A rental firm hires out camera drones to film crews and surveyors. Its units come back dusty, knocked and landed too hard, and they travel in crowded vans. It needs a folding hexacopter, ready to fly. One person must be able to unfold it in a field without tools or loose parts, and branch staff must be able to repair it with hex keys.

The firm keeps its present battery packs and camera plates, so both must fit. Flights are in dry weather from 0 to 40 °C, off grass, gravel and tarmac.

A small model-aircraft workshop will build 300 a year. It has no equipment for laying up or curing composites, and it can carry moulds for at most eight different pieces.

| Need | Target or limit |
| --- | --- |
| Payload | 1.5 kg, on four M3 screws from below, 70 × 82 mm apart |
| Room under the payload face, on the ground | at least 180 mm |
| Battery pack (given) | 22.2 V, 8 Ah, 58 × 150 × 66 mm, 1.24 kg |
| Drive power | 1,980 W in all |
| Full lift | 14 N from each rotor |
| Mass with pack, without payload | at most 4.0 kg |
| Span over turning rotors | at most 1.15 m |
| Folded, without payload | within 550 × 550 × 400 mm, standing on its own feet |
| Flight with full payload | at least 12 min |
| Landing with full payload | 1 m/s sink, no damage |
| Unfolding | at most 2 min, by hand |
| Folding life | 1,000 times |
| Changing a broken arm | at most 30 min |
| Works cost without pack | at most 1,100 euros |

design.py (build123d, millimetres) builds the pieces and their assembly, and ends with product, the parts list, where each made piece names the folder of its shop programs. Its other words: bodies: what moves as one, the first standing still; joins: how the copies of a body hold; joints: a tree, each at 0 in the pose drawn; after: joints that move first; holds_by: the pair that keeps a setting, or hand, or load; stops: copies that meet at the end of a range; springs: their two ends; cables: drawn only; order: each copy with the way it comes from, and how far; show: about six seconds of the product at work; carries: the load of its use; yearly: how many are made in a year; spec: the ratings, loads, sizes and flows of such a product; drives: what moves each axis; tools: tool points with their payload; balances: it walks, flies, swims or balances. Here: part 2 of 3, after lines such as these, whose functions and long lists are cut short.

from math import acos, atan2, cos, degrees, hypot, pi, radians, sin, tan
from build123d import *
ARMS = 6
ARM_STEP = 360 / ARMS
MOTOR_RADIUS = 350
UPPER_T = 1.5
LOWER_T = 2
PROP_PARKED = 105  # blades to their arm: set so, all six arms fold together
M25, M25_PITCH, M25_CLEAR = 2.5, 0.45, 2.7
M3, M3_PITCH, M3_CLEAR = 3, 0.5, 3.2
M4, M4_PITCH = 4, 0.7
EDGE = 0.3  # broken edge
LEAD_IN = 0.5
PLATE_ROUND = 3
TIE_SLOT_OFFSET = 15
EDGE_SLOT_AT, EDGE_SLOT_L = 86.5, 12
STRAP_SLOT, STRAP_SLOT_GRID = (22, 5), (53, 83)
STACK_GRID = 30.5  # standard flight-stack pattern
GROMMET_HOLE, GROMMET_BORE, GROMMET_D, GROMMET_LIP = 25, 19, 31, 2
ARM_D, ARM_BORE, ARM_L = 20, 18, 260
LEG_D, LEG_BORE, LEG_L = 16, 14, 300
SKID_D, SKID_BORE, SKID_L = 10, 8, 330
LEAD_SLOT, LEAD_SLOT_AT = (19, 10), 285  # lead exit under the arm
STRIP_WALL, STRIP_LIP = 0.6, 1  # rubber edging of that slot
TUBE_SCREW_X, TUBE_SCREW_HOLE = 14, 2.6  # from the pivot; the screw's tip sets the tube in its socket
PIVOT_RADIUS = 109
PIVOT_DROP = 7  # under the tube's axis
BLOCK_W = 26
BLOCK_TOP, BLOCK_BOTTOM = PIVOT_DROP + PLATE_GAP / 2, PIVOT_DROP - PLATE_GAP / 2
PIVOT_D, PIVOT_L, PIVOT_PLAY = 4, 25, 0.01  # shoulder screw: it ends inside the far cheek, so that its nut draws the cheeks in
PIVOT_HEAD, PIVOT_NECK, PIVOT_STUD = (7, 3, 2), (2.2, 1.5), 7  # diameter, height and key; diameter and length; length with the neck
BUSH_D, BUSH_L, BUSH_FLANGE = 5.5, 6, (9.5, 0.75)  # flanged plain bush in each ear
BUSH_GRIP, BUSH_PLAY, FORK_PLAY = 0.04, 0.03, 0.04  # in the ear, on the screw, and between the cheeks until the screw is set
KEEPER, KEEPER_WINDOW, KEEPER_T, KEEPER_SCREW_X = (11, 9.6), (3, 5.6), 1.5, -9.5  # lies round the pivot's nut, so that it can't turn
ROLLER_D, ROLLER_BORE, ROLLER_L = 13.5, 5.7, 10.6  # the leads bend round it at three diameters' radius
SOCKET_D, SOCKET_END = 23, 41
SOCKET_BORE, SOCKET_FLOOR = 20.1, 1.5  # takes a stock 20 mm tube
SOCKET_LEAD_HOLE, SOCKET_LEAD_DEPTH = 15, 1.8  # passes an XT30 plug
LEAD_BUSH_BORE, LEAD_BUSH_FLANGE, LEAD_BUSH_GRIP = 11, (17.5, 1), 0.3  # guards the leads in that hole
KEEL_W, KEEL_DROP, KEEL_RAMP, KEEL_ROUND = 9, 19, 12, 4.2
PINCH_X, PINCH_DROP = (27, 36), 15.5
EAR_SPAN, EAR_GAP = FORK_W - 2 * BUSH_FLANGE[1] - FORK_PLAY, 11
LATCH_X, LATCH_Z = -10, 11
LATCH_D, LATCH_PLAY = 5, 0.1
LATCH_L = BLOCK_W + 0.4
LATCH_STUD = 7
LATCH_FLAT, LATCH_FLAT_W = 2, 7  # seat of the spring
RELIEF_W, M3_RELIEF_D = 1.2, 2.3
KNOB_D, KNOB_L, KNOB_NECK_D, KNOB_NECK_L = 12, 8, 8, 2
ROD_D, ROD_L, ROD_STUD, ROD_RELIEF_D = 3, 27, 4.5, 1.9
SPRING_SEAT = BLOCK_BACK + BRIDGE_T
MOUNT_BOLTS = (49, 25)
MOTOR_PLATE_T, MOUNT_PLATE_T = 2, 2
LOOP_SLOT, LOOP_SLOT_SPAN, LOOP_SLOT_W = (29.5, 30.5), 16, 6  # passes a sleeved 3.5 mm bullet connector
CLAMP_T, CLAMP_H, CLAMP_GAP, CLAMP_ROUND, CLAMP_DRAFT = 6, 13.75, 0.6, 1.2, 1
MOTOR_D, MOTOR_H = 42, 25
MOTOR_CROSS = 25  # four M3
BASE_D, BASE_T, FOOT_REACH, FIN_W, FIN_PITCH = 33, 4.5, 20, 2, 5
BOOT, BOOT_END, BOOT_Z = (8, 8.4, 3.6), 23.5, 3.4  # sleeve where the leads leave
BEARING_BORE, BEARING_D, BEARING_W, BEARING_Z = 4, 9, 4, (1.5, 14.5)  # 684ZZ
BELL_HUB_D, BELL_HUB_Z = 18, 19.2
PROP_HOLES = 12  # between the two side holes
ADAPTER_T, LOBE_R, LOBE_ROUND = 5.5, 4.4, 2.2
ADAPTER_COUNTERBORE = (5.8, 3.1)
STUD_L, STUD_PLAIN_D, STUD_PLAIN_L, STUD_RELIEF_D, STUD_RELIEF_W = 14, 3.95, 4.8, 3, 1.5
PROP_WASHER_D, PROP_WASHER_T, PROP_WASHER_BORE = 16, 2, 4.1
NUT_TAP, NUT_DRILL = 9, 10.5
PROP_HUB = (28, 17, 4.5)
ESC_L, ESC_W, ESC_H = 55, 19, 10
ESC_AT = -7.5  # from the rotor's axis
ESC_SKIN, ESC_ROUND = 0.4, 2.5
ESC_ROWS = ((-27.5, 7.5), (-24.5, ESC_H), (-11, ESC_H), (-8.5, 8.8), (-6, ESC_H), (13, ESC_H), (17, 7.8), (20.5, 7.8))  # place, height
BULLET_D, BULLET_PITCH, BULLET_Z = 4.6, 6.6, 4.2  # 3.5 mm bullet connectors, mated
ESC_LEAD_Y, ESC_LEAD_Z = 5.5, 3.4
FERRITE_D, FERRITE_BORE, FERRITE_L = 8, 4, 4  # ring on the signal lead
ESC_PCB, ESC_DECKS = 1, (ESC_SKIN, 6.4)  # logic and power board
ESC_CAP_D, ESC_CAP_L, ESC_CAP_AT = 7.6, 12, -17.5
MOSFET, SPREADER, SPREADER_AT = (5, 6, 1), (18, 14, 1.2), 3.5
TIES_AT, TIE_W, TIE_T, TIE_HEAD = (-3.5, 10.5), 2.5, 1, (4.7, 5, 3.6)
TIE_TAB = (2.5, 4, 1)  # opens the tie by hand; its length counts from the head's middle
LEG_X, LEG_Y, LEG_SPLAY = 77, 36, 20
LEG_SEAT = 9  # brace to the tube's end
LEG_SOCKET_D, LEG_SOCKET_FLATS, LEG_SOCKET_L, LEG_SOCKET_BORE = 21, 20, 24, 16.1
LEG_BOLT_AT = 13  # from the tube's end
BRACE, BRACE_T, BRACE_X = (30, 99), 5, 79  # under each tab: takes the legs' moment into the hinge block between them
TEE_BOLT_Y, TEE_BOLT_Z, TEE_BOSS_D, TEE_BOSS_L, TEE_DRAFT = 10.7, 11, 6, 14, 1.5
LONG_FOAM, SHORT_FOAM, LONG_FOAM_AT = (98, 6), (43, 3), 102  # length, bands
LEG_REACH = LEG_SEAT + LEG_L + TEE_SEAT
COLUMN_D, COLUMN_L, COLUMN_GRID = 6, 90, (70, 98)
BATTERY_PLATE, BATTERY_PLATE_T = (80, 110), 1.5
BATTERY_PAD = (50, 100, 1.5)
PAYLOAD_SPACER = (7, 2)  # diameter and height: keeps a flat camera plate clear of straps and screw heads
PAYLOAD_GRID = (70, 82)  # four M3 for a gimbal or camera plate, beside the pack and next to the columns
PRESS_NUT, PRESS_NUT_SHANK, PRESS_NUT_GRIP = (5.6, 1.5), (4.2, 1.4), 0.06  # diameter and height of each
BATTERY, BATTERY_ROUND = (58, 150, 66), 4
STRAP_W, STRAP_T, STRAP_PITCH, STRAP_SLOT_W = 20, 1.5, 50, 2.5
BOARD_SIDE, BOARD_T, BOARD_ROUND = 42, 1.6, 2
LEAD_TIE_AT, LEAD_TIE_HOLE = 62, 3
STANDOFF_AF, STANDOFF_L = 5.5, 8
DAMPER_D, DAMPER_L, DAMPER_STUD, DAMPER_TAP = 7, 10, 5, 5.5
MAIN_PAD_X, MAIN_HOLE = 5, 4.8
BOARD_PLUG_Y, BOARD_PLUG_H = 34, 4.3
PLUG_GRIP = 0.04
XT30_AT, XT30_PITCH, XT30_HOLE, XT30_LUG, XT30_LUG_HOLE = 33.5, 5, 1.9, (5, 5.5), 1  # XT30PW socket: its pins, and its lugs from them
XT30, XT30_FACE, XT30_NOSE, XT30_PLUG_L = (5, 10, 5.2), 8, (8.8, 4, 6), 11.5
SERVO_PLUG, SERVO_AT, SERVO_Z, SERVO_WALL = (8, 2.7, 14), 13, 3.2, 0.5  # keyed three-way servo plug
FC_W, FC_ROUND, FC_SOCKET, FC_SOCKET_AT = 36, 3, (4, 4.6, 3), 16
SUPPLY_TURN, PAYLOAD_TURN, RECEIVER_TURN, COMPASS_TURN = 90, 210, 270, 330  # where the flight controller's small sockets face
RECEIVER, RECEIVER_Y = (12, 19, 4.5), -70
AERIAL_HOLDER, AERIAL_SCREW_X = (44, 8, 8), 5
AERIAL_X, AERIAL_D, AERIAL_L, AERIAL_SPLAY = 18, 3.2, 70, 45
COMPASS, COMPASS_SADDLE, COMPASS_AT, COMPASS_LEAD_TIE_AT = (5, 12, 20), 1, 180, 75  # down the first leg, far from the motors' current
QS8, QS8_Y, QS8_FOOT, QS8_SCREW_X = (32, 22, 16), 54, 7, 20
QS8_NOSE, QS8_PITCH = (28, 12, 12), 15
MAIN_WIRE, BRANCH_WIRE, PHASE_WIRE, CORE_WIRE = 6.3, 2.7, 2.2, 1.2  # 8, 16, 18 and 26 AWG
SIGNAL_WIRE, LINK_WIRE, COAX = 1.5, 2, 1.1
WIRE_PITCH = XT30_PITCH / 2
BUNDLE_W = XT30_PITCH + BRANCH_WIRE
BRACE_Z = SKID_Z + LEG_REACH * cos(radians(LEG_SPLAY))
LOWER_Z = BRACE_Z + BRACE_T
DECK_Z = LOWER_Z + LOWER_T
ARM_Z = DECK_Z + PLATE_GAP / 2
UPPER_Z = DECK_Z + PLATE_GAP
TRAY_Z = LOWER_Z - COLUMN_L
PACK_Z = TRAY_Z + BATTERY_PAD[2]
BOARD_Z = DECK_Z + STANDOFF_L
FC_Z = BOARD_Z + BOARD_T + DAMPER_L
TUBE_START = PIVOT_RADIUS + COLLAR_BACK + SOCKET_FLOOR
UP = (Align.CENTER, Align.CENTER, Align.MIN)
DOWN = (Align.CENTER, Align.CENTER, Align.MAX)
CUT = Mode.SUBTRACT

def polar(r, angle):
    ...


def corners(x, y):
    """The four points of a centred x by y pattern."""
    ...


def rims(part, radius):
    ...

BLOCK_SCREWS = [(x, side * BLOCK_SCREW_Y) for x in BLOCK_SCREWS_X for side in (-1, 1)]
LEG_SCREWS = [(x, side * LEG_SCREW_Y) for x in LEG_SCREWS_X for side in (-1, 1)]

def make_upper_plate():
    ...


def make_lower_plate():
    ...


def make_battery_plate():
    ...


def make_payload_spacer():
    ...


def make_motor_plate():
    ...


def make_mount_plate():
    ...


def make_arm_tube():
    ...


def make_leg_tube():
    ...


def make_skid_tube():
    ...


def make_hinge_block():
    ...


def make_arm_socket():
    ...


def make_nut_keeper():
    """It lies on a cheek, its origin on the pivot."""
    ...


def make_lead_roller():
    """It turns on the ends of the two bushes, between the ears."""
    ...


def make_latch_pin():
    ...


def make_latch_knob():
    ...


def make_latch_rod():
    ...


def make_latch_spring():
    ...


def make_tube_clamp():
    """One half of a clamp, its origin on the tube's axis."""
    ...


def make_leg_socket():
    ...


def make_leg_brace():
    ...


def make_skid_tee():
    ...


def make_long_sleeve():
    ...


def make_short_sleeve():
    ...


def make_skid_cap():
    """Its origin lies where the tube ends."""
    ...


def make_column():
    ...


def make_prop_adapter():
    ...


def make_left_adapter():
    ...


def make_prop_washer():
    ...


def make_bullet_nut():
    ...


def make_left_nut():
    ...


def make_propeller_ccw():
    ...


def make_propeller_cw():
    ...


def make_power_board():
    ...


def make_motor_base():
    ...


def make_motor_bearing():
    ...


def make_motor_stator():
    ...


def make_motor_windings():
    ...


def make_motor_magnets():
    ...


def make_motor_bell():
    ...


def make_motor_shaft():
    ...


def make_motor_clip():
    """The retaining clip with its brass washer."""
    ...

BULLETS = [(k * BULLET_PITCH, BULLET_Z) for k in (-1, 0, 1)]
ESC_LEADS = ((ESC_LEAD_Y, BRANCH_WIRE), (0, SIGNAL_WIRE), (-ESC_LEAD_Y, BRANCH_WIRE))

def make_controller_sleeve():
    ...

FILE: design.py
def make_controller_board():
    """Logic and power board with microcontroller, six MOSFETs, two capacitors, lead terminals and phase sockets"""
    logic, power = ESC_DECKS
    inner = ESC_W - 2 * ESC_ROUND
    with BuildPart() as board:
        with Locations((-3.5, 0, logic)):
            Box(ESC_L - 8, inner, ESC_PCB, align=UP)
        with Locations((SPREADER_AT, 0, logic + ESC_PCB)):
            Box(7, 7, 1.2, align=UP)
            with GridLocations(0, inner - 2, 1, 2):
                Box(12, 2, power - logic - ESC_PCB, align=UP)
        with Locations((SPREADER_AT, 0, power)):
            Box(SPREADER[0], inner + 2, ESC_PCB, align=UP)
            with Locations((0, 0, ESC_PCB)), GridLocations(MOSFET[0] + 0.8, MOSFET[1] + 1, 3, 2):
                Box(*MOSFET, align=UP)
        with Locations(*[Pos(ESC_CAP_AT, side * (ESC_CAP_D / 2 + 0.2), logic + ESC_PCB + ESC_CAP_D / 2 - 0.1) * Rot(Y=90) for side in (-1, 1)]):
            Cylinder(ESC_CAP_D / 2, ESC_CAP_L)
        with Locations(*[(-ESC_L / 2 + 1.6, y, logic + ESC_PCB) for y, _ in ESC_LEADS]):
            Box(2, 3, ESC_LEAD_Z, align=UP)
        with Locations(*[(ESC_ROWS[-2][0] + 1, 0.9 * y, logic + ESC_PCB) for y, _ in BULLETS]):
            Box(3, 2, 1.5, align=UP)
        with BuildSketch(Plane.YZ.offset(ESC_L / 2)), Locations(*BULLETS):
            Circle(BULLET_D / 2)
        extrude(amount=ESC_ROWS[-2][0] - ESC_L / 2)
    return board.part


def make_controller_spreader():
    with BuildPart() as spreader:
        with Locations((SPREADER_AT, 0, ESC_DECKS[1] + ESC_PCB + MOSFET[2])):
            Box(*SPREADER, align=UP)
    return spreader.part


def make_controller_ferrite():
    with BuildPart() as ring:
        with BuildSketch(Plane.YZ.offset(-ESC_L / 2)), Locations((0, ESC_LEAD_Z)):
            Circle(FERRITE_D / 2)
            Circle(FERRITE_BORE / 2, mode=CUT)
        extrude(amount=-FERRITE_L)
        fillet(ring.edges().filter_by(GeomType.CIRCLE), LEAD_IN)
    return ring.part


def loop_section(width, low, high, radius, grow):
    """What a tie or strap runs round: square over the plate at low, round over the load at high."""
    with BuildSketch() as section:
        with Locations((0, (low + high) / 2)):
            Rectangle(width + 2 * grow, high - low + 2 * grow)
        fillet(section.vertices().group_by(Axis.Y)[-1], radius + grow)
        if grow:
            fillet(section.vertices().group_by(Axis.Y)[0], grow)
    return section.sketch


def plate_tie(width, plate, high, radius):
    """A tie through a plate and over what lies on it."""
    with BuildPart() as tie:
        with BuildSketch(Plane.YZ):
            add(loop_section(width, -plate, high, radius, TIE_T))
            add(loop_section(width, -plate, high, radius, 0), mode=CUT)
        extrude(amount=TIE_W / 2, both=True)
        with Locations((0, 0, high + TIE_T / 2)):
            Box(*TIE_HEAD, align=UP)
            with Locations((0, 0, TIE_HEAD[2])):
                Box(*TIE_TAB, align=(Align.CENTER, Align.MIN, Align.MAX))
    return tie.part


def make_cable_tie():
    return plate_tie(ESC_W, MOUNT_PLATE_T, ESC_H, ESC_ROUND)


def make_lead_tie():
    return plate_tie(BUNDLE_W, BOARD_T, BRANCH_WIRE, BRANCH_WIRE / 2)


def tube_tie(thick, width):
    """A tie round a leg and what lies on its inner side."""
    corner = (-LEG_D / 2 - thick, width / 2)
    touch = polar(LEG_D / 2, degrees(atan2(corner[1], corner[0]) - acos(LEG_D / 2 / hypot(*corner))))
    with BuildSketch() as held:
        with BuildLine():
            Polyline(touch, corner, (corner[0], -corner[1]), (touch[0], -touch[1]))
            ThreePointArc((touch[0], -touch[1]), (LEG_D / 2, 0), touch)
        make_face()
    with BuildPart() as tie:
        with BuildSketch():
            offset(held.sketch, amount=TIE_T)
            add(held.sketch, mode=CUT)
        extrude(amount=TIE_W / 2, both=True)
        with Locations(Pos(X=corner[0]) * Rot(Y=-90)):
            Box(*TIE_HEAD, align=UP)
            with Locations((0, 0, TIE_HEAD[2])):
                Box(*TIE_TAB, align=(Align.CENTER, Align.MIN, Align.MAX))
    return tie.part


def make_compass_tie():
    return tube_tie(COMPASS[0] - COMPASS_SADDLE, COMPASS[1])


def make_leg_tie():
    return tube_tie(LINK_WIRE, LINK_WIRE)


# ======== Bought supply and control
def make_battery():
    with BuildPart() as pack:
        Box(*BATTERY, align=UP)
        fillet(pack.edges(), BATTERY_ROUND)
    return pack.part


def make_battery_pad():
    with BuildPart() as pad:
        with BuildSketch():
            RectangleRounded(*BATTERY_PAD[:2], PLATE_ROUND)
        extrude(amount=BATTERY_PAD[2])
    return pad.part


def make_battery_strap():
    low = -BATTERY_PAD[2] - BATTERY_PLATE_T
    with BuildPart() as strap:
        with BuildSketch(Plane.XZ):
            add(loop_section(BATTERY[0], low, BATTERY[2], BATTERY_ROUND, STRAP_T))
            add(loop_section(BATTERY[0], low, BATTERY[2], BATTERY_ROUND, 0), mode=CUT)
        extrude(amount=STRAP_W / 2, both=True)
    return strap.part


def plug_key(width, high, grow=0):
    """A connector's keyed nose: two cut corners let it mate one way only."""
    with BuildSketch() as key:
        Rectangle(width + grow, high + grow)
        chamfer(key.vertices().group_by(Axis.X)[0], high / 4)
    return key.sketch


def make_battery_socket():
    with BuildPart() as socket:
        Box(*QS8, align=DOWN)
        with BuildSketch():
            SlotCenterToCenter(2 * QS8_SCREW_X, QS8_FOOT)
            with GridLocations(2 * QS8_SCREW_X, 0, 2, 1):
                Circle(M25 / 2, mode=CUT)
        extrude(amount=-QS8_FOOT)
        with BuildSketch(Plane.XZ.offset(-QS8[1] / 2)), Locations((0, -QS8[2] / 2)):
            add(plug_key(*QS8_NOSE[:2]))
        extrude(amount=QS8_NOSE[2], mode=CUT)
    return socket.part


def make_battery_plug():
    with BuildPart() as plug:
        Box(*QS8, align=DOWN)
        chamfer(plug.edges().filter_by(Axis.Y), 1.5)
        with BuildSketch(Plane.XZ.offset(QS8[1] / 2)), Locations((0, -QS8[2] / 2)):
            add(plug_key(*QS8_NOSE[:2], PLUG_GRIP))
        extrude(amount=QS8_NOSE[2] - LEAD_IN)
    return plug.part


def make_branch_socket():
    """Its origin lies on the board, between its two pins."""
    length, width, high = XT30
    pin, lug, tail = XT30_HOLE - 0.2, XT30_LUG_HOLE - 0.2, BOARD_T + 0.8
    with BuildPart() as socket:
        with Locations((XT30_FACE - length / 2, 0, 0)):
            Box(*XT30, align=UP)
        with BuildSketch(Plane.YZ.offset(XT30_FACE)), Locations((0, high / 2)):
            add(plug_key(*XT30_NOSE[:2], PLUG_GRIP))
        extrude(amount=XT30_NOSE[2] - LEAD_IN)
        with Locations((0, 0, high / 2)), GridLocations(0, XT30_PITCH, 1, 2):
            Cylinder(pin / 2, high / 2 + tail, align=DOWN)
            with Locations((XT30_FACE / 4, 0, 0)):
                Box(XT30_FACE / 2 + XT30_HOLE, XT30_HOLE, pin)
        with Locations((XT30_LUG[0], 0, 0)):
            Box(2 * XT30_LUG_HOLE, 2 * (XT30_LUG[1] + XT30_LUG_HOLE), high / 2, align=UP)
            with GridLocations(0, 2 * XT30_LUG[1], 1, 2):
                Cylinder(lug / 2, tail, align=DOWN)
    return socket.part


def make_branch_plug():
    _, width, high = XT30
    with BuildPart() as plug:
        with BuildSketch(Plane.YZ.offset(XT30_FACE)), Locations((0, high / 2)):
            RectangleRounded(width, high, LEAD_IN)
        extrude(amount=XT30_PLUG_L)
        with BuildSketch(Plane.YZ.offset(XT30_FACE)), Locations((0, high / 2)):
            add(plug_key(*XT30_NOSE[:2]))
        extrude(amount=XT30_NOSE[2], mode=CUT)
    return plug.part


def make_signal_plug():
    """Its origin lies at its tip, on its axis."""
    with BuildPart() as plug:
        with BuildSketch(Plane.YZ):
            add(plug_key(*SERVO_PLUG[:2], PLUG_GRIP))
        extrude(amount=SERVO_PLUG[2])
    return plug.part


def make_flight_controller():
    width, high, _ = SERVO_PLUG
    with BuildPart() as shroud:
        with Locations((SERVO_AT - SERVO_WALL, 0, 0)):
            Box(FC_W / 2 - SERVO_AT + SERVO_WALL, width + 2 * SERVO_WALL, SERVO_Z + high / 2 + SERVO_WALL, align=(Align.MIN, Align.CENTER, Align.MIN))
        with BuildSketch(Plane.YZ.offset(SERVO_AT)), Locations((0, SERVO_Z)):
            add(plug_key(width, high))
        extrude(amount=FC_W, mode=CUT)
    with BuildPart() as controller:
        with BuildSketch():
            RectangleRounded(FC_W, FC_W, FC_ROUND)
            with GridLocations(STACK_GRID, STACK_GRID, 2, 2):
                Circle(M3_CLEAR / 2, mode=CUT)
        extrude(amount=BOARD_T)
        with Locations((0, 0, BOARD_T)):
            Box(10, 10, 1.4, align=UP)  # processor
            with PolarLocations(8.5, 4):  # two gyroscopes, barometer, memory
                Box(3, 3, 1, align=UP)
            with PolarLocations(0, ARMS):  # one socket a motor
                add(shroud.part)
            with Locations(*[Rot(Z=turn) * Pos(X=FC_SOCKET_AT) for turn in (SUPPLY_TURN, PAYLOAD_TURN, RECEIVER_TURN, COMPASS_TURN)]):
                Box(*FC_SOCKET, align=UP)
    return controller.part


def make_receiver():
    with BuildPart() as receiver:
        Box(*RECEIVER, align=UP)
        fillet(receiver.edges().filter_by(Axis.Z), 1.5)
    return receiver.part


def make_aerial():
    """Two whips at right angles, in tubes that hang from one holder below the plate."""
    with BuildPart() as aerial:
        Box(*AERIAL_HOLDER, align=DOWN)
        fillet(aerial.edges().filter_by(Axis.Z), PLATE_ROUND)
        with Locations(*[Pos(side * AERIAL_X, 0, -AERIAL_HOLDER[2] / 2) * Rot(Y=-side * AERIAL_SPLAY) for side in (-1, 1)]):
            Cylinder(AERIAL_D / 2, AERIAL_L, align=DOWN)
        with GridLocations(2 * AERIAL_SCREW_X, 0, 2, 1):
            Cylinder(M25 / 2, AERIAL_HOLDER[2], align=DOWN, mode=CUT)
    return aerial.part


def make_compass():
    """Its origin lies on the axis of the leg that its case saddles."""
    with BuildPart() as compass:
        with Locations((COMPASS_SADDLE - LEG_D / 2 - COMPASS[0] / 2, 0, 0)):
            Box(*COMPASS)
        fillet(compass.edges().filter_by(Axis.X), 1.5)
        Cylinder(LEG_D / 2, COMPASS[2], mode=CUT)
    return compass.part


def make_standoff():
    with BuildPart() as standoff:
        with BuildSketch():
            RegularPolygon(STANDOFF_AF / 2, 6, major_radius=False)
            Circle(M3 / 2, mode=CUT)
        extrude(amount=STANDOFF_L)
    return standoff.part


def make_damper():
    with BuildPart() as damper:
        Cylinder(DAMPER_D / 2, DAMPER_L, align=UP)
        Cylinder(M3 / 2, DAMPER_STUD, align=DOWN)
        with Locations((0, 0, DAMPER_L)):
            Cylinder(M3 / 2, DAMPER_TAP, align=DOWN, mode=CUT)
    return damper.part


def make_grommet():
    with BuildPart() as grommet:
        with Locations((0, 0, -GROMMET_LIP / 2), (0, 0, LOWER_T + GROMMET_LIP / 2)):
            Cylinder(GROMMET_D / 2, GROMMET_LIP)
        fillet(grommet.edges().filter_by(GeomType.CIRCLE), 0.4 * GROMMET_LIP)
        Cylinder(GROMMET_HOLE / 2, LOWER_T, align=UP)
        Cylinder(GROMMET_BORE / 2, GROMMET_D, mode=CUT)
    return grommet.part


def make_lead_bush():
    with BuildPart() as bush:
        Cylinder((SOCKET_LEAD_HOLE + LEAD_BUSH_GRIP) / 2, SOCKET_FLOOR, align=DOWN)
        Cylinder(LEAD_BUSH_FLANGE[0] / 2, LEAD_BUSH_FLANGE[1], align=UP)
        Cylinder(LEAD_BUSH_BORE / 2, 3 * SOCKET_FLOOR, mode=CUT)
        fillet(rims(bush, LEAD_BUSH_BORE / 2), EDGE)
    return bush.part


def make_edge_strip():
    """Channel strip laid round the arm's lead slot; its origin lies on the tube's axis."""
    length, width = LEAD_SLOT
    with BuildPart() as strip:
        with BuildSketch():
            SlotOverall(length + 2 * STRIP_LIP, width + 2 * STRIP_LIP)
            SlotOverall(length - 2 * STRIP_WALL, width - 2 * STRIP_WALL, mode=CUT)
        extrude(amount=-ARM_D)
        with BuildSketch(Plane.YZ):
            Circle(ARM_D / 2 + STRIP_WALL)
            Circle(ARM_BORE / 2 - STRIP_WALL, mode=CUT)
        extrude(amount=length, both=True, mode=Mode.INTERSECT)
        with Locations((TUBE_START - LEAD_SLOT_AT, 0, 0)):
            add(make_arm_tube(), mode=CUT)
    return strip.part


# ======== Standard fasteners
CAP_HEAD = {M25: (4.5, 2.5, 2), M3: (5.5, 3, 2.5)}  # ISO 4762: diameter, height, key
BUTTON_HEAD = {M25: (4.7, 1.4, 1.5), M3: (5.7, 1.65, 2)}  # ISO 7380
LOCK_NUT = {M25: (5, 2, 2.75), M3: (5.5, 2.4, 4)}  # ISO 10511: flats, hexagon's height, height


def screw(d, length, button=False):
    head, high, key = (BUTTON_HEAD if button else CAP_HEAD)[d]
    with BuildPart() as fastener:
        with BuildSketch(Plane.XZ):
            with BuildLine():
                brim, crown = ((head / 2, 0.15 * high), (0.62 * key, high)) if button else ((head / 2, 0.9 * high), (0.45 * head, high))
                Polyline(crown, (0, high), (0, -length), (d / 2 - EDGE, -length), (d / 2, EDGE - length), (d / 2, 0), (head / 2, 0), brim)
                RadiusArc(crown, brim, head / 2) if button else Line(brim, crown)
            make_face()
        revolve(axis=Axis.Z)
        with BuildSketch(Plane.XY.offset(high)):
            RegularPolygon(key / 2, 6, major_radius=False)
        extrude(amount=-0.55 * high, mode=CUT)
    return fastener.part


def lock_nut(d):
    flats, hexagon, high = LOCK_NUT[d]
    with BuildPart() as nut:
        Cylinder(0.47 * flats, high, align=UP)
        chamfer(nut.edges().group_by(Axis.Z)[-1], EDGE)
        with BuildSketch():
            RegularPolygon(flats / 2, 6, major_radius=False)
        extrude(amount=hexagon)
        Cylinder(d / 2, high, align=UP, mode=CUT)
    return nut.part


def make_pivot_bolt():
    """Its origin lies under its head."""
    (head, high, key), (neck, neck_l) = PIVOT_HEAD, PIVOT_NECK
    shoulder, end = (PIVOT_D - PIVOT_PLAY) / 2, -PIVOT_L - PIVOT_STUD
    with BuildPart() as bolt:
        with BuildSketch(Plane.XZ):
            Polygon((0, high), (0, end), (M3 / 2 - EDGE, end), (M3 / 2, end + EDGE), (M3 / 2, -PIVOT_L - neck_l), (neck / 2, -PIVOT_L - neck_l), (neck / 2, -PIVOT_L),
                    (shoulder - EDGE, -PIVOT_L), (shoulder, EDGE - PIVOT_L), (shoulder, 0), (head / 2, 0), (head / 2, high - EDGE), (head / 2 - EDGE, high), align=None)
        revolve(axis=Axis.Z)
        with BuildSketch(Plane.XY.offset(high)):
            RegularPolygon(key / 2, 6, major_radius=False)
        extrude(amount=-high / 2, mode=CUT)
    return bolt.part


def make_pivot_bush():
    """Its origin lies under its flange."""
    flange, thick = BUSH_FLANGE
    with BuildPart() as bush:
        Cylinder((BUSH_D + BUSH_GRIP) / 2, BUSH_L - thick, align=DOWN)
        chamfer(bush.edges().group_by(Axis.Z)[0], EDGE)
        Cylinder(flange / 2, thick, align=UP)
        Cylinder((PIVOT_D + BUSH_PLAY) / 2, 2 * BUSH_L, mode=CUT)
    return bush.part


def make_payload_nut():
    with BuildPart() as nut:
        Cylinder(PRESS_NUT[0] / 2, PRESS_NUT[1], align=UP)
        Cylinder((PRESS_NUT_SHANK[0] + PRESS_NUT_GRIP) / 2, PRESS_NUT_SHANK[1], align=DOWN)  # knurled
        Cylinder(M3 / 2, 4 * PRESS_NUT[1], mode=CUT)
    return nut.part


# ======== Places
FLIP = Rot(X=180)
ALONG_X, ALONG_Y, AGAINST_Y = Rot(Y=90), Rot(X=-90), Rot(X=90)  # where a piece's z points
ARM_AT = [Pos(Z=ARM_Z) * Rot(Z=ARM_STEP * k) for k in range(ARMS)]
HINGE_AT = [a * Pos(PIVOT_RADIUS, 0, -PIVOT_DROP) for a in ARM_AT]
LATCH_AT = [h * Pos(LATCH_X, 0, LATCH_Z) for h in HINGE_AT]
MOUNT_AT = [a * Pos(X=MOTOR_RADIUS) for a in ARM_AT]
MOTOR_AT = [m * Pos(Z=CLAMP_H + MOTOR_PLATE_T) for m in MOUNT_AT]
ESC_PLACES = [m * Pos(ESC_AT, 0, -CLAMP_H - MOUNT_PLATE_T) * FLIP for m in MOUNT_AT]
ROTOR_AT = [m * Rot(Z=PROP_PARKED) for m in MOTOR_AT]
ADAPTER_AT = [r * Pos(Z=MOTOR_H) for r in ROTOR_AT]
PROP_AT = [a * Pos(Z=ADAPTER_T) for a in ADAPTER_AT]
LEG_ROOTS = [Rot(Z=turn) * Pos(LEG_X, end * LEG_Y, BRACE_Z) for turn in (0, 180) for end in (-1, 1)]
LEG_AT = [root * Rot(Y=-LEG_SPLAY) for root in LEG_ROOTS]
TEE_AT = [leg * Pos(Z=-LEG_REACH) for leg in LEG_AT]
SKID_AT = [tee * Pos(Y=LEG_Y) * ALONG_Y for tee in TEE_AT[::2]]
STACK_AT = [Pos(x, y) for x, y in corners(STACK_GRID, STACK_GRID)]
COLUMN_AT = [Pos(x, y) for x, y in corners(*COLUMN_GRID)]
BRACED = (0, 3)  # the arms that stand between two legs
UNBRACED = [k for k in range(ARMS) if k not in BRACED]
TAB_AT = [Pos(Z=BOARD_Z + BOARD_T) * Rot(Z=ARM_STEP * k) for k in range(ARMS)]

if __name__ == "__main__":
    block, socket, pivot_bolt, bush, roller = make_hinge_block(), make_arm_socket(), make_pivot_bolt(), make_pivot_bush(), make_lead_roller()
    latch_pin, knob, rod, spring, lead_bush = make_latch_pin(), make_latch_knob(), make_latch_rod(), make_latch_spring(), make_lead_bush()
    arm_tube, strip, clamp, motor_plate, mount_plate = make_arm_tube(), make_edge_strip(), make_tube_clamp(), make_motor_plate(), make_mount_plate()
    base, bearing, stator, windings = make_motor_base(), make_motor_bearing(), make_motor_stator(), make_motor_windings()
    bell, magnets, shaft, clip = make_motor_bell(), make_motor_magnets(), make_motor_shaft(), make_motor_clip()
    esc_sleeve, esc_board, spreader, ferrite = make_controller_sleeve(), make_controller_board(), make_controller_spreader(), make_controller_ferrite()
    tie, lead_tie, branch_socket, branch_plug, signal_plug = make_cable_tie(), make_lead_tie(), make_branch_socket(), make_branch_plug(), make_signal_plug()
    adapter, left_adapter, prop_washer, bullet_nut, left_nut = make_prop_adapter(), make_left_adapter(), make_prop_washer(), make_bullet_nut(), make_left_nut()
    ccw, cw = make_propeller_ccw(), make_propeller_cw()
    brace, leg_socket, leg_tube, tee, skid_tube = make_leg_brace(), make_leg_socket(), make_leg_tube(), make_skid_tee(), make_skid_tube()
    long_sleeve, short_sleeve, cap = make_long_sleeve(), make_short_sleeve(), make_skid_cap()
    column, strap, standoff, damper, payload_nut = make_column(), make_battery_strap(), make_standoff(), make_damper(), make_payload_nut()
    keeper, spacer = make_nut_keeper(), make_payload_spacer()
    tube_screw, plate_screw, brace_screw = screw(M25, 4, True), screw(M25, 8, True), screw(M25, 12, True)
    pinch_screw, mount_bolt, tee_bolt = screw(M25, 8), screw(M25, 35), screw(M25, 18)
    short_screw, column_screw, leg_bolt = screw(M3, 6, True), screw(M3, 8, True), screw(M3, 20, True)
    adapter_screw, small_nut, large_nut = screw(M3, 6), lock_nut(M25), lock_nut(M3)
    assembly = Compound(children=[
        Pos(Z=LOWER_Z) * make_lower_plate(),  # Lower plate-1
        Pos(Z=UPPER_Z) * make_upper_plate(),  # Upper plate-1
        *[h * block for h in HINGE_AT],  # Hinge block
        *[h * Pos(x, y, BLOCK_TOP + UPPER_T) * plate_screw for h in HINGE_AT for x, y in BLOCK_SCREWS],  # Upper screw
        *[HINGE_AT[k] * Pos(x, y, BLOCK_BOTTOM - LOWER_T) * FLIP * plate_screw for k in UNBRACED for x, y in BLOCK_SCREWS],  # Lower screw
        *[HINGE_AT[k] * Pos(x, y, BLOCK_BOTTOM - LOWER_T - BRACE_T) * FLIP * brace_screw for k in BRACED for x, y in BLOCK_SCREWS],  # Brace screw
        *[h * way * Pos(Z=EAR_SPAN / 2) * bush for h in HINGE_AT for way in (ALONG_Y, AGAINST_Y)],  # Pivot bush
        *[h * ALONG_Y * roller for h in HINGE_AT],  # Lead roller
        *[h * ALONG_Y * Pos(Z=BLOCK_W / 2) * pivot_bolt for h in HINGE_AT],  # Pivot bolt
        *[h * AGAINST_Y * Pos(Z=BLOCK_W / 2) * large_nut for h in HINGE_AT],  # Pivot nut
        *[h * AGAINST_Y * Pos(Z=BLOCK_W / 2) * keeper for h in HINGE_AT],  # Nut keeper
        *[h * AGAINST_Y * Pos(KEEPER_SCREW_X, 0, BLOCK_W / 2 + KEEPER_T) * tube_screw for h in HINGE_AT],  # Keeper screw
        *[p * ALONG_Y * latch_pin for p in LATCH_AT],  # Latch pin
        *[p * way * Pos(Z=LATCH_L / 2) * knob for p in LATCH_AT for way in (ALONG_Y, AGAINST_Y)],  # Latch knob
        *[p * Pos(X=-LATCH_FLAT) * ALONG_X * rod for p in LATCH_AT],  # Latch rod
        *[h * Pos(SPRING_SEAT, 0, LATCH_Z) * ALONG_X * spring for h in HINGE_AT],  # Latch spring
        *[h * socket for h in HINGE_AT],  # Arm socket
        *[h * Pos(x, KEEL_W / 2, PIVOT_DROP - PINCH_DROP) * ALONG_Y * pinch_screw for h in HINGE_AT for x in PINCH_X],  # Pinch screw
        *[h * Pos(TUBE_SCREW_X, SOCKET_D / 2, PIVOT_DROP) * ALONG_Y * tube_screw for h in HINGE_AT],  # Tube screw
        *[a * Pos(X=TUBE_START) * ALONG_X * lead_bush for a in ARM_AT],  # Lead bush
        *[a * Pos(X=TUBE_START) * arm_tube for a in ARM_AT],  # Arm tube
        *[a * Pos(X=LEAD_SLOT_AT) * strip for a in ARM_AT],  # Edge strip
        *[m * half * Pos(X=end * MOUNT_BOLTS[0] / 2) * clamp for m in MOUNT_AT for half in (Pos(), FLIP) for end in (-1, 1)],  # Tube clamp
        *[m * Pos(Z=CLAMP_H) * motor_plate for m in MOUNT_AT],  # Motor plate
        *[m * Pos(Z=-CLAMP_H - MOUNT_PLATE_T) * mount_plate for m in MOUNT_AT],  # Mount plate
        *[m * Pos(x, y) * mount_bolt for m in MOTOR_AT for x, y in corners(*MOUNT_BOLTS)],  # Mount bolt
        *[m * base for m in MOTOR_AT],  # Motor base
        *[m * Pos(Z=z) * bearing for m in MOTOR_AT for z in BEARING_Z],  # Motor bearing
        *[m * stator for m in MOTOR_AT],  # Motor stator
        *[m * windings for m in MOTOR_AT],  # Motor windings
        *[r * bell for r in ROTOR_AT],  # Motor bell
        *[r * magnets for r in ROTOR_AT],  # Motor magnets
        *[r * shaft for r in ROTOR_AT],  # Motor shaft
        *[r * clip for r in ROTOR_AT],  # Motor clip
        *[m * Pos(*polar(MOTOR_CROSS / 2, 90 * k), -MOTOR_PLATE_T) * FLIP * short_screw for m in MOTOR_AT for k in range(4)],  # Motor screw
        *[e * esc_sleeve for e in ESC_PLACES],  # Controller sleeve
        *[e * esc_board for e in ESC_PLACES],  # Controller board
        *[e * spreader for e in ESC_PLACES],  # Controller spreader
        *[e * ferrite for e in ESC_PLACES],  # Controller ferrite
        *[e * Pos(X=x) * tie for e in ESC_PLACES for x in TIES_AT],  # Cable tie
        *[a * adapter for a in ADAPTER_AT[::2]],  # Propeller adapter
        *[a * left_adapter for a in ADAPTER_AT[1::2]],  # Left-hand adapter
        *[a * Pos(*polar(PROP_HOLES / 2, 90 * k), ADAPTER_T - ADAPTER_COUNTERBORE[1]) * adapter_screw for a in ADAPTER_AT for k in range(4)],  # Adapter screw
        *[p * ccw for p in PROP_AT[::2]],  # Propeller CCW
        *[p * cw for p in PROP_AT[1::2]],  # Propeller CW
        *[p * Pos(Z=PROP_HUB[2]) * prop_washer for p in PROP_AT],  # Propeller washer
        *[p * Pos(Z=PROP_HUB[2] + PROP_WASHER_T) * bullet_nut for p in PROP_AT[::2]],  # Bullet nut
        *[p * Pos(Z=PROP_HUB[2] + PROP_WASHER_T) * left_nut for p in PROP_AT[1::2]],  # Left-hand nut
        *[Rot(Z=ARM_STEP * k) * Pos(BRACE_X, 0, BRACE_Z) * brace for k in BRACED],  # Leg brace
        *[leg * leg_socket for leg in LEG_AT],  # Leg socket
        *[root * Pos(x, y, BRACE_T + LOWER_T) * brace_screw for root in LEG_ROOTS for x, y in LEG_SCREWS],  # Leg screw
        *[leg * Pos(Z=-LEG_SEAT) * leg_tube for leg in LEG_AT],  # Leg tube
        *[leg * Pos(Z=-LEG_SEAT - LEG_BOLT_AT) * way * Pos(Z=LEG_SOCKET_FLATS / 2) * leg_bolt for leg, way in zip(LEG_AT, 2 * (AGAINST_Y, ALONG_Y))],  # Leg bolt
        *[t * tee for t in TEE_AT],  # Skid tee
        *[t * Pos(TEE_BOSS_L / 2, side * TEE_BOLT_Y, TEE_BOLT_Z) * ALONG_X * tee_bolt for t in TEE_AT for side in (-1, 1)],  # Tee bolt
        *[t * Pos(-TEE_BOSS_L / 2, side * TEE_BOLT_Y, TEE_BOLT_Z) * ALONG_X * FLIP * Rot(Z=90) * small_nut for t in TEE_AT for side in (-1, 1)],  # Tee nut
        *[s * skid_tube for s in SKID_AT],  # Skid tube
        *[s * short_sleeve for s in SKID_AT],  # Short sleeve
        *[s * Pos(Z=end * LONG_FOAM_AT) * long_sleeve for s in SKID_AT for end in (-1, 1)],  # Long sleeve
        *[s * end * Pos(Z=SKID_L / 2) * cap for s in SKID_AT for end in (FLIP, Pos())],  # Skid cap
        *[c * Pos(Z=TRAY_Z) * column for c in COLUMN_AT],  # Column
        *[c * end * column_screw for end in (Pos(Z=DECK_Z), Pos(Z=TRAY_Z - BATTERY_PLATE_T) * FLIP) for c in COLUMN_AT],  # Column screw
        Pos(Z=TRAY_Z - BATTERY_PLATE_T) * make_battery_plate(),  # Battery plate-1
        *[Pos(x, y, TRAY_Z) * payload_nut for x, y in corners(*PAYLOAD_GRID)],  # Payload nut
        *[Pos(x, y, TRAY_Z - BATTERY_PLATE_T - PAYLOAD_SPACER[1]) * spacer for x, y in corners(*PAYLOAD_GRID)],  # Payload spacer
        Pos(Z=TRAY_Z) * make_battery_pad(),  # Battery pad-1
        Pos(Z=PACK_Z) * make_battery(),  # Battery-1
        *[Pos(0, end * STRAP_PITCH / 2, PACK_Z) * strap for end in (-1, 1)],  # Battery strap
        Pos(0, QS8_Y, LOWER_Z) * make_battery_socket(),  # Battery socket-1
        *[Pos(side * QS8_SCREW_X, QS8_Y, DECK_Z) * plate_screw for side in (-1, 1)],  # Socket screw
        Pos(0, QS8_Y + QS8[1], LOWER_Z) * make_battery_plug(),  # Battery plug-1
        Pos(Z=LOWER_Z) * make_grommet(),  # Grommet-1
        *[s * Pos(Z=DECK_Z) * standoff for s in STACK_AT],  # Standoff
        Pos(Z=BOARD_Z) * make_power_board(),  # Power board-1
        *[t * Pos(X=XT30_AT) * branch_socket for t in TAB_AT],  # Branch socket
        *[t * Pos(X=XT30_AT) * branch_plug for t in TAB_AT],  # Branch plug
        *[t * Pos(X=LEAD_TIE_AT) * lead_tie for t in TAB_AT],  # Lead tie
        *[s * Pos(Z=BOARD_Z + BOARD_T) * damper for s in STACK_AT],  # Damper
        Pos(Z=FC_Z) * make_flight_controller(),  # Flight controller-1
        *[s * end * short_screw for end in (Pos(Z=LOWER_Z) * FLIP, Pos(Z=FC_Z + BOARD_T)) for s in STACK_AT],  # Stack screw
        *[Rot(Z=ARM_STEP * k) * Pos(SERVO_AT, 0, FC_Z + BOARD_T + SERVO_Z) * signal_plug for k in range(ARMS)],  # Signal plug
        Pos(0, RECEIVER_Y, DECK_Z) * make_receiver(),  # Receiver-1
        Pos(0, -EDGE_SLOT_AT, LOWER_Z) * make_aerial(),  # Aerial-1
        *[Pos(side * AERIAL_SCREW_X, -EDGE_SLOT_AT, DECK_Z) * plate_screw for side in (-1, 1)],  # Aerial screw
        LEG_AT[0] * Pos(Z=-COMPASS_AT) * make_compass(),  # Compass-1
        LEG_AT[0] * Pos(Z=-COMPASS_AT) * make_compass_tie(),  # Compass tie-1
        LEG_AT[0] * Pos(Z=-COMPASS_LEAD_TIE_AT) * make_leg_tie(),  # Leg tie-1
    ])


# ======== The product
def at(place, *point):
    return list((place * Pos(*point)).position)


def way(place, *direction):
    return list((place * Pos(*direction)).position - place.position)


def of(k, piece, each=1):
    """The copies of a piece that belong to arm, leg or skid k."""
    return [f"{piece}-{k * each + n + 1}" for n in range(each)]


def put(copies, direction=None, travel=20):
    return {"put": copies, "from": direction, "travel": travel} if direction else {"put": copies}


def tied(copies):
    return {"put": copies, "in_place": "tied"}


def back(direction):
    return [-v for v in direction]


def thread(male, d, pitch, start, end):
    return {"male": male, "d": d, "pitch": pitch, "from": list(start), "to": list(end)}


def made(folder, material, finish, **more):
    return {"folder": folder, "material": material, "finish": finish, **more}


def bought(name, material, finish, grams, **more):
    return {"bought": name, "material": material, "finish": finish, "grams": grams, **more}


def black(name):
    return {"bought": name, "finish": "blackened steel"}


ABOVE, BELOW = [0, 0, 1], [0, 0, -1]
LAMINATE = "phenolic laminate"
NYLON, ALLOY, HARD_ALLOY = "PA6-GF30", "aluminium 6061-T6", "aluminium 7075-T6"
ACETAL = "acetal (POM)"
STEEL = "alloy steel 42CrMo4"  # bright bar, sold hardened and tempered
STUD_THREAD = thread(True, M4, M4_PITCH, (0, 0, ADAPTER_T + STUD_PLAIN_L + STUD_RELIEF_W), (0, 0, ADAPTER_T + STUD_L))
NUT_THREAD = thread(False, M4, M4_PITCH, (0, 0, 0), (0, 0, NUT_TAP))
CARBON, TUBE_CARBON, MOTOR_GREY = "#45454e plastic", "#505056 plastic", "#4c4e68 anodised"
MOTOR = "brushless outrunner motor 3508, 390 KV, 12N16P, 22.2 V 15 A 330 W, shaft 4"
ESC = "brushless speed controller 30 A, 45 A burst, 2-6S, opto"
STILL_PARTS = (("Motor base", 1), ("Motor bearing", 2), ("Motor stator", 1), ("Motor windings", 1))
TURNING_PARTS = (("Motor bell", 1), ("Motor magnets", 1), ("Motor shaft", 1), ("Motor clip", 1))
ESC_PARTS = (("Controller sleeve", 1), ("Controller board", 1), ("Controller spreader", 1), ("Controller ferrite", 1))
ARM_PARTS = (("Arm socket", 1), ("Pivot bush", 2), ("Lead roller", 1), ("Lead bush", 1), ("Pinch screw", 2), ("Tube screw", 1), ("Arm tube", 1), ("Edge strip", 1),
             ("Tube clamp", 4), ("Motor plate", 1), ("Mount plate", 1), ("Mount bolt", 4), ("Motor screw", 4), ("Cable tie", 2), *STILL_PARTS, *ESC_PARTS)
ROTOR_PARTS = (("Adapter screw", 4), ("Propeller washer", 1), *TURNING_PARTS)
ADAPTERS, PROPELLERS, NUTS = ("Propeller adapter", "Left-hand adapter"), ("Propeller CCW", "Propeller CW"), ("Bullet nut", "Left-hand nut")
LATCH_PARTS = (("Latch pin", 1), ("Latch knob", 2), ("Latch rod", 1))
EACH_ARM = range(ARMS)
THRUST = 14  # newtons a rotor at full throttle


def all_of(k, parts):
    return [copy for piece, each in parts for copy in of(k, piece, each)]


def every(piece, count):
    return of(0, piece, count)


def handed(k, pair):
    """Rotor k's copy of a pair of pieces: the first for anticlockwise rotors, the second for clockwise ones."""
    return f"{pair[k % 2]}-{k // 2 + 1}"

def arm_steps(k):
    n, out, side = k + 1, way(ARM_AT[k], 1, 0, 0), way(ARM_AT[k], 0, 1, 0)
    bushes, knobs, clamps = of(k, "Pivot bush", 2), of(k, "Latch knob", 2), of(k, "Tube clamp", 4)
    screws = of(BRACED.index(k), "Brace screw", 4) if k in BRACED else of(UNBRACED.index(k), "Lower screw", 4)
    return [
        {"group": f"socket {n}", "steps": [put(of(k, "Arm socket")), put(of(k, "Lead roller"), back(out), 25), put(bushes[:1], side), put(bushes[1:], back(side))]},
        {"group": f"drive {n}", "steps": [put(of(k, "Motor plate")), put(all_of(k, STILL_PARTS + TURNING_PARTS), ABOVE), put(of(k, "Motor screw", 4), BELOW)]},
        {"group": f"arm {n}", "steps": [
            put(of(k, "Hinge block")), put(of(k, "Latch pin"), side, 40), put(of(k, "Latch spring"), ABOVE), put(of(k, "Latch rod"), back(out), 35),
            put(knobs[:1], side), put(knobs[1:], back(side)), put([f"@socket {n}"], out, 30), put(of(k, "Pivot bolt"), side, 35), put(of(k, "Pivot nut"), back(side)),
            put(of(k, "Nut keeper"), back(side)), put(of(k, "Keeper screw"), back(side)),
            put(of(k, "Lead bush"), out, 40), put(of(k, "Arm tube"), out, 40), put(of(k, "Tube screw"), side), put(of(k, "Pinch screw", 2), side), put(of(k, "Edge strip"), BELOW),
            put(clamps[:2], ABOVE), put([f"@drive {n}"], ABOVE), put(clamps[2:], BELOW), put(of(k, "Mount plate"), BELOW), put(of(k, "Mount bolt", 4), ABOVE, 40),
            put(all_of(k, ESC_PARTS), BELOW), tied(of(k, "Cable tie", 2))]},
        put([f"@arm {n}"], ABOVE, 50), put(screws, BELOW)]


def gear_steps(k):
    legs, down, along, outward = (2 * k, 2 * k + 1), way(LEG_AT[2 * k], 0, 0, -1), way(LEG_AT[2 * k], 0, 1, 0), way(LEG_AT[2 * k], 1, 0, 0)
    ends = tuple(zip(legs, (back(along), along)))
    slid_on = [put(of(leg, piece), end, SKID_L / 2) for piece in ("Skid tee", "Long sleeve", "Skid cap") for leg, end in ends]
    return [
        put(of(k, "Leg tube", 2), down, 30),
        *[put(of(leg, "Leg bolt"), end, 30) for leg, end in ends],
        {"group": f"skid {k + 1}", "steps": [put(of(k, "Skid tube")), put(of(k, "Short sleeve"), along, 200), *slid_on]},
        put([f"@skid {k + 1}"], down, 30), put(of(k, "Tee bolt", 4), outward, 25), put(of(k, "Tee nut", 4), back(outward))]


def lead(d, finish, place, points):
    """A cable through (body, x, y, z, climb): it runs along the place's x and climbs at that angle."""
    return {"d": d, "finish": finish, "through": [[body, at(place, x, y, z), way(place, cos(radians(climb)), 0, sin(radians(climb)))] for body, x, y, z, climb in points]}


def arm_leads(k):
    """Supply and signal from their plugs through the tie, in a slack loop, over the roller and through the tube; then the three phases through the motor plate's loop."""
    arm, tab_z, fc_z = f"arm {k + 1}", BOARD_Z + BOARD_T - ARM_Z, FC_Z + BOARD_T + SERVO_Z - ARM_Z
    under, esc_end, plug_end = -CLAMP_H - MOUNT_PLATE_T, MOTOR_RADIUS + ESC_AT - ESC_L / 2, XT30_AT + XT30_FACE + XT30_PLUG_L
    wrap, sag, turn = (ROLLER_D + BRANCH_WIRE) / 2, 8.7, 7
    # The loop holds 14 mm of slack, and the fold draws 12 over the roller.
    loop = [(-wrap - 3 * sag, 3, 0), (-wrap - 2 * sag, (3 - sag) / 2, -67), (-wrap - sag, -sag, 0), *[(*polar(wrap, 90 + climb), climb) for climb in (90, 45, 0)]]

    def run(y, end_y):
        return [("frame", LEAD_TIE_AT, y, tab_z + BRANCH_WIRE / 2, 0), *[("frame", PIVOT_RADIUS + x, y, z - PIVOT_DROP, climb) for x, z, climb in loop],
                (arm, PIVOT_RADIUS + 1, y, wrap - PIVOT_DROP, 0), (arm, TUBE_START + 3, y, wrap - PIVOT_DROP, 0), (arm, LEAD_SLOT_AT - 18, y, -1.5, 0),
                (arm, LEAD_SLOT_AT, y, -9.5, -45), (arm, esc_end - FERRITE_L - 1, end_y, under - ESC_LEAD_Z, 0), (arm, esc_end + 0.6, end_y, under - ESC_LEAD_Z, 0)]

    leads = [lead(BRANCH_WIRE, colour, ARM_AT[k], [("frame", plug_end, side * WIRE_PITCH, tab_z + XT30[2] / 2, 0), *run(side * WIRE_PITCH, side * ESC_LEAD_Y)])
             for side, colour in ((-1, "red rubber"), (1, "black rubber"))]
    leads.append(lead(SIGNAL_WIRE, "white plastic", ARM_AT[k], [
        ("frame", SERVO_AT + SERVO_PLUG[2], 0, fc_z, 0), ("frame", plug_end, 0, tab_z + XT30[2] + SIGNAL_WIRE, -45), *run(0, 0)]))
    top, far, low = CLAMP_H + MOTOR_PLATE_T + BOOT_Z, LOOP_SLOT[1], under - BULLET_Z
    for n in (-1, 0, 1):
        leads.append(lead(PHASE_WIRE, "#3a3c50 rubber", MOUNT_AT[k], [
            (arm, BOOT_END, n * WIRE_PITCH, top, 0), (arm, far, n * WIRE_PITCH, top - turn, -90),
            (arm, far, n * BULLET_PITCH, low + turn, -90), (arm, far - turn, n * BULLET_PITCH, low, 180), (arm, ESC_AT + ESC_L / 2, n * BULLET_PITCH, low, 180)]))
    return leads


def hub_leads():
    """Pack to plug, socket to board; board, receiver and compass to the flight controller; receiver to its aerials."""
    along_y, bend, small_bend = Rot(Z=90), 19.5, 8
    socket_z, plug_end, fc_z = LOWER_Z - QS8[2] / 2, QS8_Y + 1.5 * QS8[1], FC_Z + BOARD_T + FC_SOCKET[2] / 2
    fc_edge, leads = FC_SOCKET_AT + FC_SOCKET[0] / 2, []
    for side, colour in ((-1, "red rubber"), (1, "black rubber")):
        pad, pole = side * MAIN_PAD_X, side * QS8_PITCH / 2
        leads.append(lead(MAIN_WIRE, colour, along_y, [("frame", plug_end, pole, socket_z, 0), ("frame", plug_end + bend, pole, socket_z - bend, -90),
                                                       ("frame", plug_end, pole, socket_z - 2 * bend, 180), ("frame", BATTERY[1] / 2, pole, socket_z - 2 * bend, 180)]))
        leads.append(lead(MAIN_WIRE, colour, along_y, [("frame", 0, pad, BOARD_Z, -90), ("frame", 0, pad, BOARD_Z - 2, -90), ("frame", bend, pad, BOARD_Z - 2 - bend, 0),
                                                       ("frame", QS8_Y - QS8[1] / 2, pole, socket_z, 0)]))
    leads.append(lead(LINK_WIRE, "red rubber", along_y, [("frame", BOARD_PLUG_Y, 0, BOARD_Z + BOARD_T, 90), ("frame", BOARD_PLUG_Y, 0, BOARD_Z + BOARD_T + BOARD_PLUG_H, 90),
                                                         ("frame", BOARD_PLUG_Y - 9, 0, fc_z, 180), ("frame", fc_edge, 0, fc_z, 180)]))
    receiver_end, receiver_z = RECEIVER_Y + RECEIVER[1] / 2, DECK_Z + RECEIVER[2] - LINK_WIRE / 2
    for y, colour in ((-CORE_WIRE, "black plastic"), (0, "red plastic"), (CORE_WIRE, "yellow plastic")):
        leads.append(lead(CORE_WIRE, colour, along_y, [("frame", receiver_end, y, receiver_z, 0), ("frame", receiver_end + small_bend, y, receiver_z + small_bend, 90),
                                                       ("frame", -36, y, fc_z, 0), ("frame", -fc_edge, y, fc_z, 0)]))
    for side in (-1, 1):
        start, slot = Vector(side * RECEIVER[0] / 4, RECEIVER_Y - RECEIVER[1] / 2, receiver_z), Vector(side * TIE_SLOT_OFFSET, -EDGE_SLOT_AT, receiver_z)
        toward = Pos(slot) * Rot(Z=degrees(atan2((slot - start).Y, (slot - start).X)))
        leads.append(lead(COAX, "grey plastic", toward, [
            ("frame", -(slot - start).length, 0, 0, 0), ("frame", -4, 0, 0, 0), ("frame", 0, 0, -4, -90), ("frame", 0, 0, LOWER_Z - receiver_z, -90)]))
    beside, slot = -(LEG_D + LINK_WIRE) / 2, (STRAP_SLOT_GRID[1] / 2, STRAP_SLOT[1] / 2 - (STRAP_SLOT_GRID[0] + STRAP_SLOT[0]) / 2)
    up_the_leg = lead(LINK_WIRE, "black plastic", LEG_AT[0], [("frame", beside, 0, z, 90) for z in (COMPASS[2] / 2 - COMPASS_AT, TIE_W - COMPASS_LEAD_TIE_AT)])
    through_the_slot = lead(LINK_WIRE, "black plastic", Pos(*slot), [("frame", 0, 0, z, 90) for z in (LOWER_Z, BOARD_Z)])
    to_the_socket = lead(LINK_WIRE, "black plastic", Rot(Z=COMPASS_TURN), [("frame", x, 0, fc_z, 180) for x in (fc_edge + small_bend, fc_edge)])
    leads.append({**up_the_leg, "through": up_the_leg["through"] + through_the_slot["through"] + to_the_socket["through"]})
    return leads


def each(joint, value):
    return {f"{joint} {k + 1}": value for k in EACH_ARM}


def spin(turns):
    return {f"rotor {k + 1}": 360 * turns * (-1) ** k for k in EACH_ARM}


product = {
    "name": "Folding carbon hexacopter",
    "yearly": 300,
    "pieces": {
        "Upper plate": made("upper_plate", LAMINATE, CARBON),
        "Lower plate": made("lower_plate", LAMINATE, CARBON),
        "Battery plate": made("battery_plate", LAMINATE, CARBON),
        "Payload spacer": made("payload_spacer", LAMINATE, CARBON),
        "Motor plate": made("motor_plate", LAMINATE, CARBON),
        "Mount plate": made("mount_plate", ALLOY, "black anodised"),
        "Arm tube": made("arm_tube", LAMINATE, TUBE_CARBON),
        "Leg tube": made("leg_tube", LAMINATE, TUBE_CARBON),
        "Skid tube": made("skid_tube", LAMINATE, TUBE_CARBON),
        "Hinge block": made("hinge_block", ALLOY, "black anodised"),
        "Arm socket": made("arm_socket", ALLOY, "black anodised"),
        "Nut keeper": made("nut_keeper", ALLOY, "black anodised"),
        "Lead roller": made("lead_roller", ACETAL, "black plastic"),
        "Latch pin": made("latch_pin", STEEL, "nickel", threads=[
            *[thread(True, M3, M3_PITCH, (0, 0, end * (LATCH_L / 2 + RELIEF_W)), (0, 0, end * (LATCH_L / 2 + LATCH_STUD))) for end in (-1, 1)],
            thread(False, M25, M25_PITCH, (-LATCH_FLAT, 0, 0), (LATCH_D / 2, 0, 0))]),
        "Latch knob": made("latch_knob", ALLOY, "#b01e32 anodised", threads=[thread(False, M3, M3_PITCH, (0, 0, 0), (0, 0, KNOB_L))]),
        "Latch rod": made("latch_rod", "brass C360", "brass", threads=[thread(True, M25, M25_PITCH, (0, 0, RELIEF_W), (0, 0, ROD_STUD))]),
        "Latch spring": made("latch_spring", "stainless steel 304", "stainless steel"),
        "Tube clamp": made("tube_clamp", NYLON, "black plastic"),
        "Leg brace": made("leg_brace", ALLOY, "black anodised"),
        "Leg socket": made("leg_socket", ALLOY, "black anodised"),
        "Skid tee": made("skid_tee", NYLON, "#2c2c30 plastic"),
        "Long sleeve": made("long_sleeve", "foam", "#38202a rubber"),
        "Short sleeve": made("short_sleeve", "foam", "#38202a rubber"),
        "Skid cap": made("skid_cap", "rubber EPDM", "#333336 rubber"),
        "Column": made("column", ALLOY, "#b01e32 anodised"),
        "Propeller CCW": made("propeller_ccw", NYLON, "#2e2e34 plastic"),
        "Propeller CW": made("propeller_cw", NYLON, "#2e2e34 plastic"),
        "Propeller adapter": made("prop_adapter", HARD_ALLOY, MOTOR_GREY, threads=[STUD_THREAD]),
        "Propeller washer": made("prop_washer", ALLOY, MOTOR_GREY),
        "Bullet nut": made("bullet_nut", ALLOY, MOTOR_GREY, threads=[NUT_THREAD]),
        "Left-hand adapter": made("left_adapter", HARD_ALLOY, MOTOR_GREY, threads=[STUD_THREAD]),
        "Left-hand nut": made("left_nut", ALLOY, MOTOR_GREY, threads=[NUT_THREAD]),
        "Power board": made("power_board", "FR4", "green plastic"),
        "Motor base": bought(MOTOR, "aluminium", MOTOR_GREY, 12, threads=[
            thread(False, M3, M3_PITCH, (*polar(MOTOR_CROSS / 2, 90 * k), 0), (*polar(MOTOR_CROSS / 2, 90 * k), BASE_T)) for k in range(4)]),
        "Motor bearing": bought(MOTOR, "bearing steel", "steel", 1),
        "Motor stator": bought(MOTOR, "silicon steel", "#4f7f5a paint", 22),
        "Motor windings": bought(MOTOR, "copper", "copper", 20),
        "Motor bell": bought(MOTOR, "aluminium and steel", MOTOR_GREY, 19, threads=[
            thread(False, M3, M3_PITCH, (*polar(PROP_HOLES / 2, 90 * k), MOTOR_H), (*polar(PROP_HOLES / 2, 90 * k), BELL_HUB_Z)) for k in range(4)]),
        "Motor magnets": bought(MOTOR, "neodymium", "nickel", 10),
        "Motor shaft": bought(MOTOR, "steel", "steel", 2.67),
        "Motor clip": bought(MOTOR, "spring steel and brass", "brass", 0.17),
        "Controller sleeve": bought(ESC, "polyolefin", "black plastic", 2),
        "Controller board": bought(ESC, "FR4", "green plastic", 22),
        "Controller spreader": bought(ESC, "aluminium", "aluminium", 1),
        "Controller ferrite": bought(ESC, "ferrite", "#6fcf8f paint", 0.7),
        **{name: bought("releasable cable tie 2.5 x 100, nylon", "pa66", "black plastic", 0.3, flexible=True) for name in ("Cable tie", "Lead tie", "Compass tie", "Leg tie")},
        "Battery": bought("lithium polymer battery pack 6S 22.2 V 8000 mAh 25C, cased, with 200 A protection board and thermistor", "lithium polymer", "#2a2c34 plastic", 1240),
        "Battery pad": bought("self-adhesive non-slip rubber pad 100 x 50 x 1.5", "rubber", "black rubber", 9),
        "Battery strap": bought("hook-and-loop battery strap 20 x 300", "fabric", "black fabric", 6, flexible=True),
        "Battery plug": bought("QS8 anti-spark plug, 110 A, 180 A burst", "nylon and brass", "black plastic", 22),
        "Battery socket": bought("QS8 anti-spark socket with mounting foot, 110 A, 180 A burst", "nylon and brass", "black plastic", 22, threads=[
            thread(False, M25, M25_PITCH, (side * QS8_SCREW_X, 0, 0), (side * QS8_SCREW_X, 0, -QS8_FOOT)) for side in (-1, 1)]),
        "Branch socket": bought("XT30PW board socket, 30 A burst, 15 A continuous", "nylon and brass", "yellow plastic", 1.2),
        "Branch plug": bought("XT30 plug, 30 A burst, 15 A continuous", "nylon and brass", "yellow plastic", 0.9),
        "Signal plug": bought("servo plug, three-way, keyed", "nylon and brass", "black plastic", 0.4),
        "Flight controller": bought("flight controller module 30.5 x 30.5, 5 V 0.5 A, with gyroscopes and barometer", "FR4", "#1c2a4a plastic", 9),
        "Compass": bought("remote compass module, cased, 5 V 0.01 A", "FR4 and ABS", "black plastic", 2),
        "Receiver": bought("2.4 GHz diversity radio receiver module, 5 V 0.1 A, two coaxial outputs", "FR4", "black plastic", 2),
        "Aerial": bought("twin 2.4 GHz whip aerial in a V holder", "nylon", "black plastic", 5, threads=[
            thread(False, M25, M25_PITCH, (side * AERIAL_SCREW_X, 0, 0), (side * AERIAL_SCREW_X, 0, -AERIAL_HOLDER[2])) for side in (-1, 1)]),
        "Standoff": bought("hexagon standoff M3 x 8, aluminium", "aluminium", "aluminium", 0.45, threads=[thread(False, M3, M3_PITCH, (0, 0, 0), (0, 0, STANDOFF_L))]),
        "Damper": bought("anti-vibration mount 7 x 10 M3, stud and tapped hole", "rubber and brass", "black rubber", 1, threads=[
            thread(True, M3, M3_PITCH, (0, 0, 0), (0, 0, -DAMPER_STUD)), thread(False, M3, M3_PITCH, (0, 0, DAMPER_L), (0, 0, DAMPER_L - DAMPER_TAP))]),
        "Grommet": bought("rubber grommet for a 25 mm hole, 25 x 19, 2 mm panel", "rubber", "black rubber", 3, flexible=True),
        "Lead bush": bought("slit flanged rubber cable bush for a 15 mm hole", "rubber", "black rubber", 0.3),
        "Pivot bush": bought("flanged plain bush 4 x 5.5 x 6, flange 9.5, plastic", "filled pa6 with solid lubricant", "dark grey plastic", 0.15),
        "Pivot bolt": bought("shoulder screw 4 x 25, M3, 12.9", "alloy steel 12.9", "blackened steel", 3.6, threads=[
            thread(True, M3, M3_PITCH, (0, 0, -PIVOT_L - PIVOT_NECK[1]), (0, 0, -PIVOT_L - PIVOT_STUD))]),
        "Payload nut": bought("knurled broaching nut M3 for laminate", "stainless steel", "stainless steel", 0.3, threads=[
            thread(False, M3, M3_PITCH, (0, 0, -PRESS_NUT_SHANK[1]), (0, 0, PRESS_NUT[1]))]),
        "Edge strip": bought("rubber edge strip for a 1 mm panel, 50 long", "rubber", "black rubber", 0.2, flexible=True),
        # Screws that go into tapped metal are set with medium thread locker; latch knobs and rods with weak, so that a hand and a key undo them.
        **{name: black("ISO7380 M2.5x8") for name in ("Upper screw", "Lower screw", "Socket screw", "Aerial screw")},
        **{name: black("ISO7380 M2.5x12") for name in ("Leg screw", "Brace screw")},
        **{name: black("ISO7380 M3x6") for name in ("Motor screw", "Stack screw")},
        "Tee nut": {"bought": "ISO10511 M2.5"},
        "Pivot nut": {"bought": "ISO10511 M3"},
        "Column screw": black("ISO7380 M3x8"),
        "Leg bolt": black("ISO7380 M3x20"),
        "Tube screw": black("ISO7380 M2.5x4"),
        "Keeper screw": black("ISO7380 M2.5x4"),
        "Pinch screw": black("ISO4762 M2.5x8"),
        "Tee bolt": black("ISO4762 M2.5x18"),
        "Mount bolt": black("ISO4762 M2.5x35"),
        "Adapter screw": black("ISO4762 M3x6"),
    },
    "bodies": {
        "frame": ["Lower plate-1"],
        **{f"latch {k + 1}": all_of(k, LATCH_PARTS) for k in EACH_ARM},
        **{f"arm {k + 1}": all_of(k, ARM_PARTS) for k in EACH_ARM},
        **{f"rotor {k + 1}": [*all_of(k, ROTOR_PARTS), *[handed(k, pair) for pair in (ADAPTERS, PROPELLERS, NUTS)]] for k in EACH_ARM},
    },
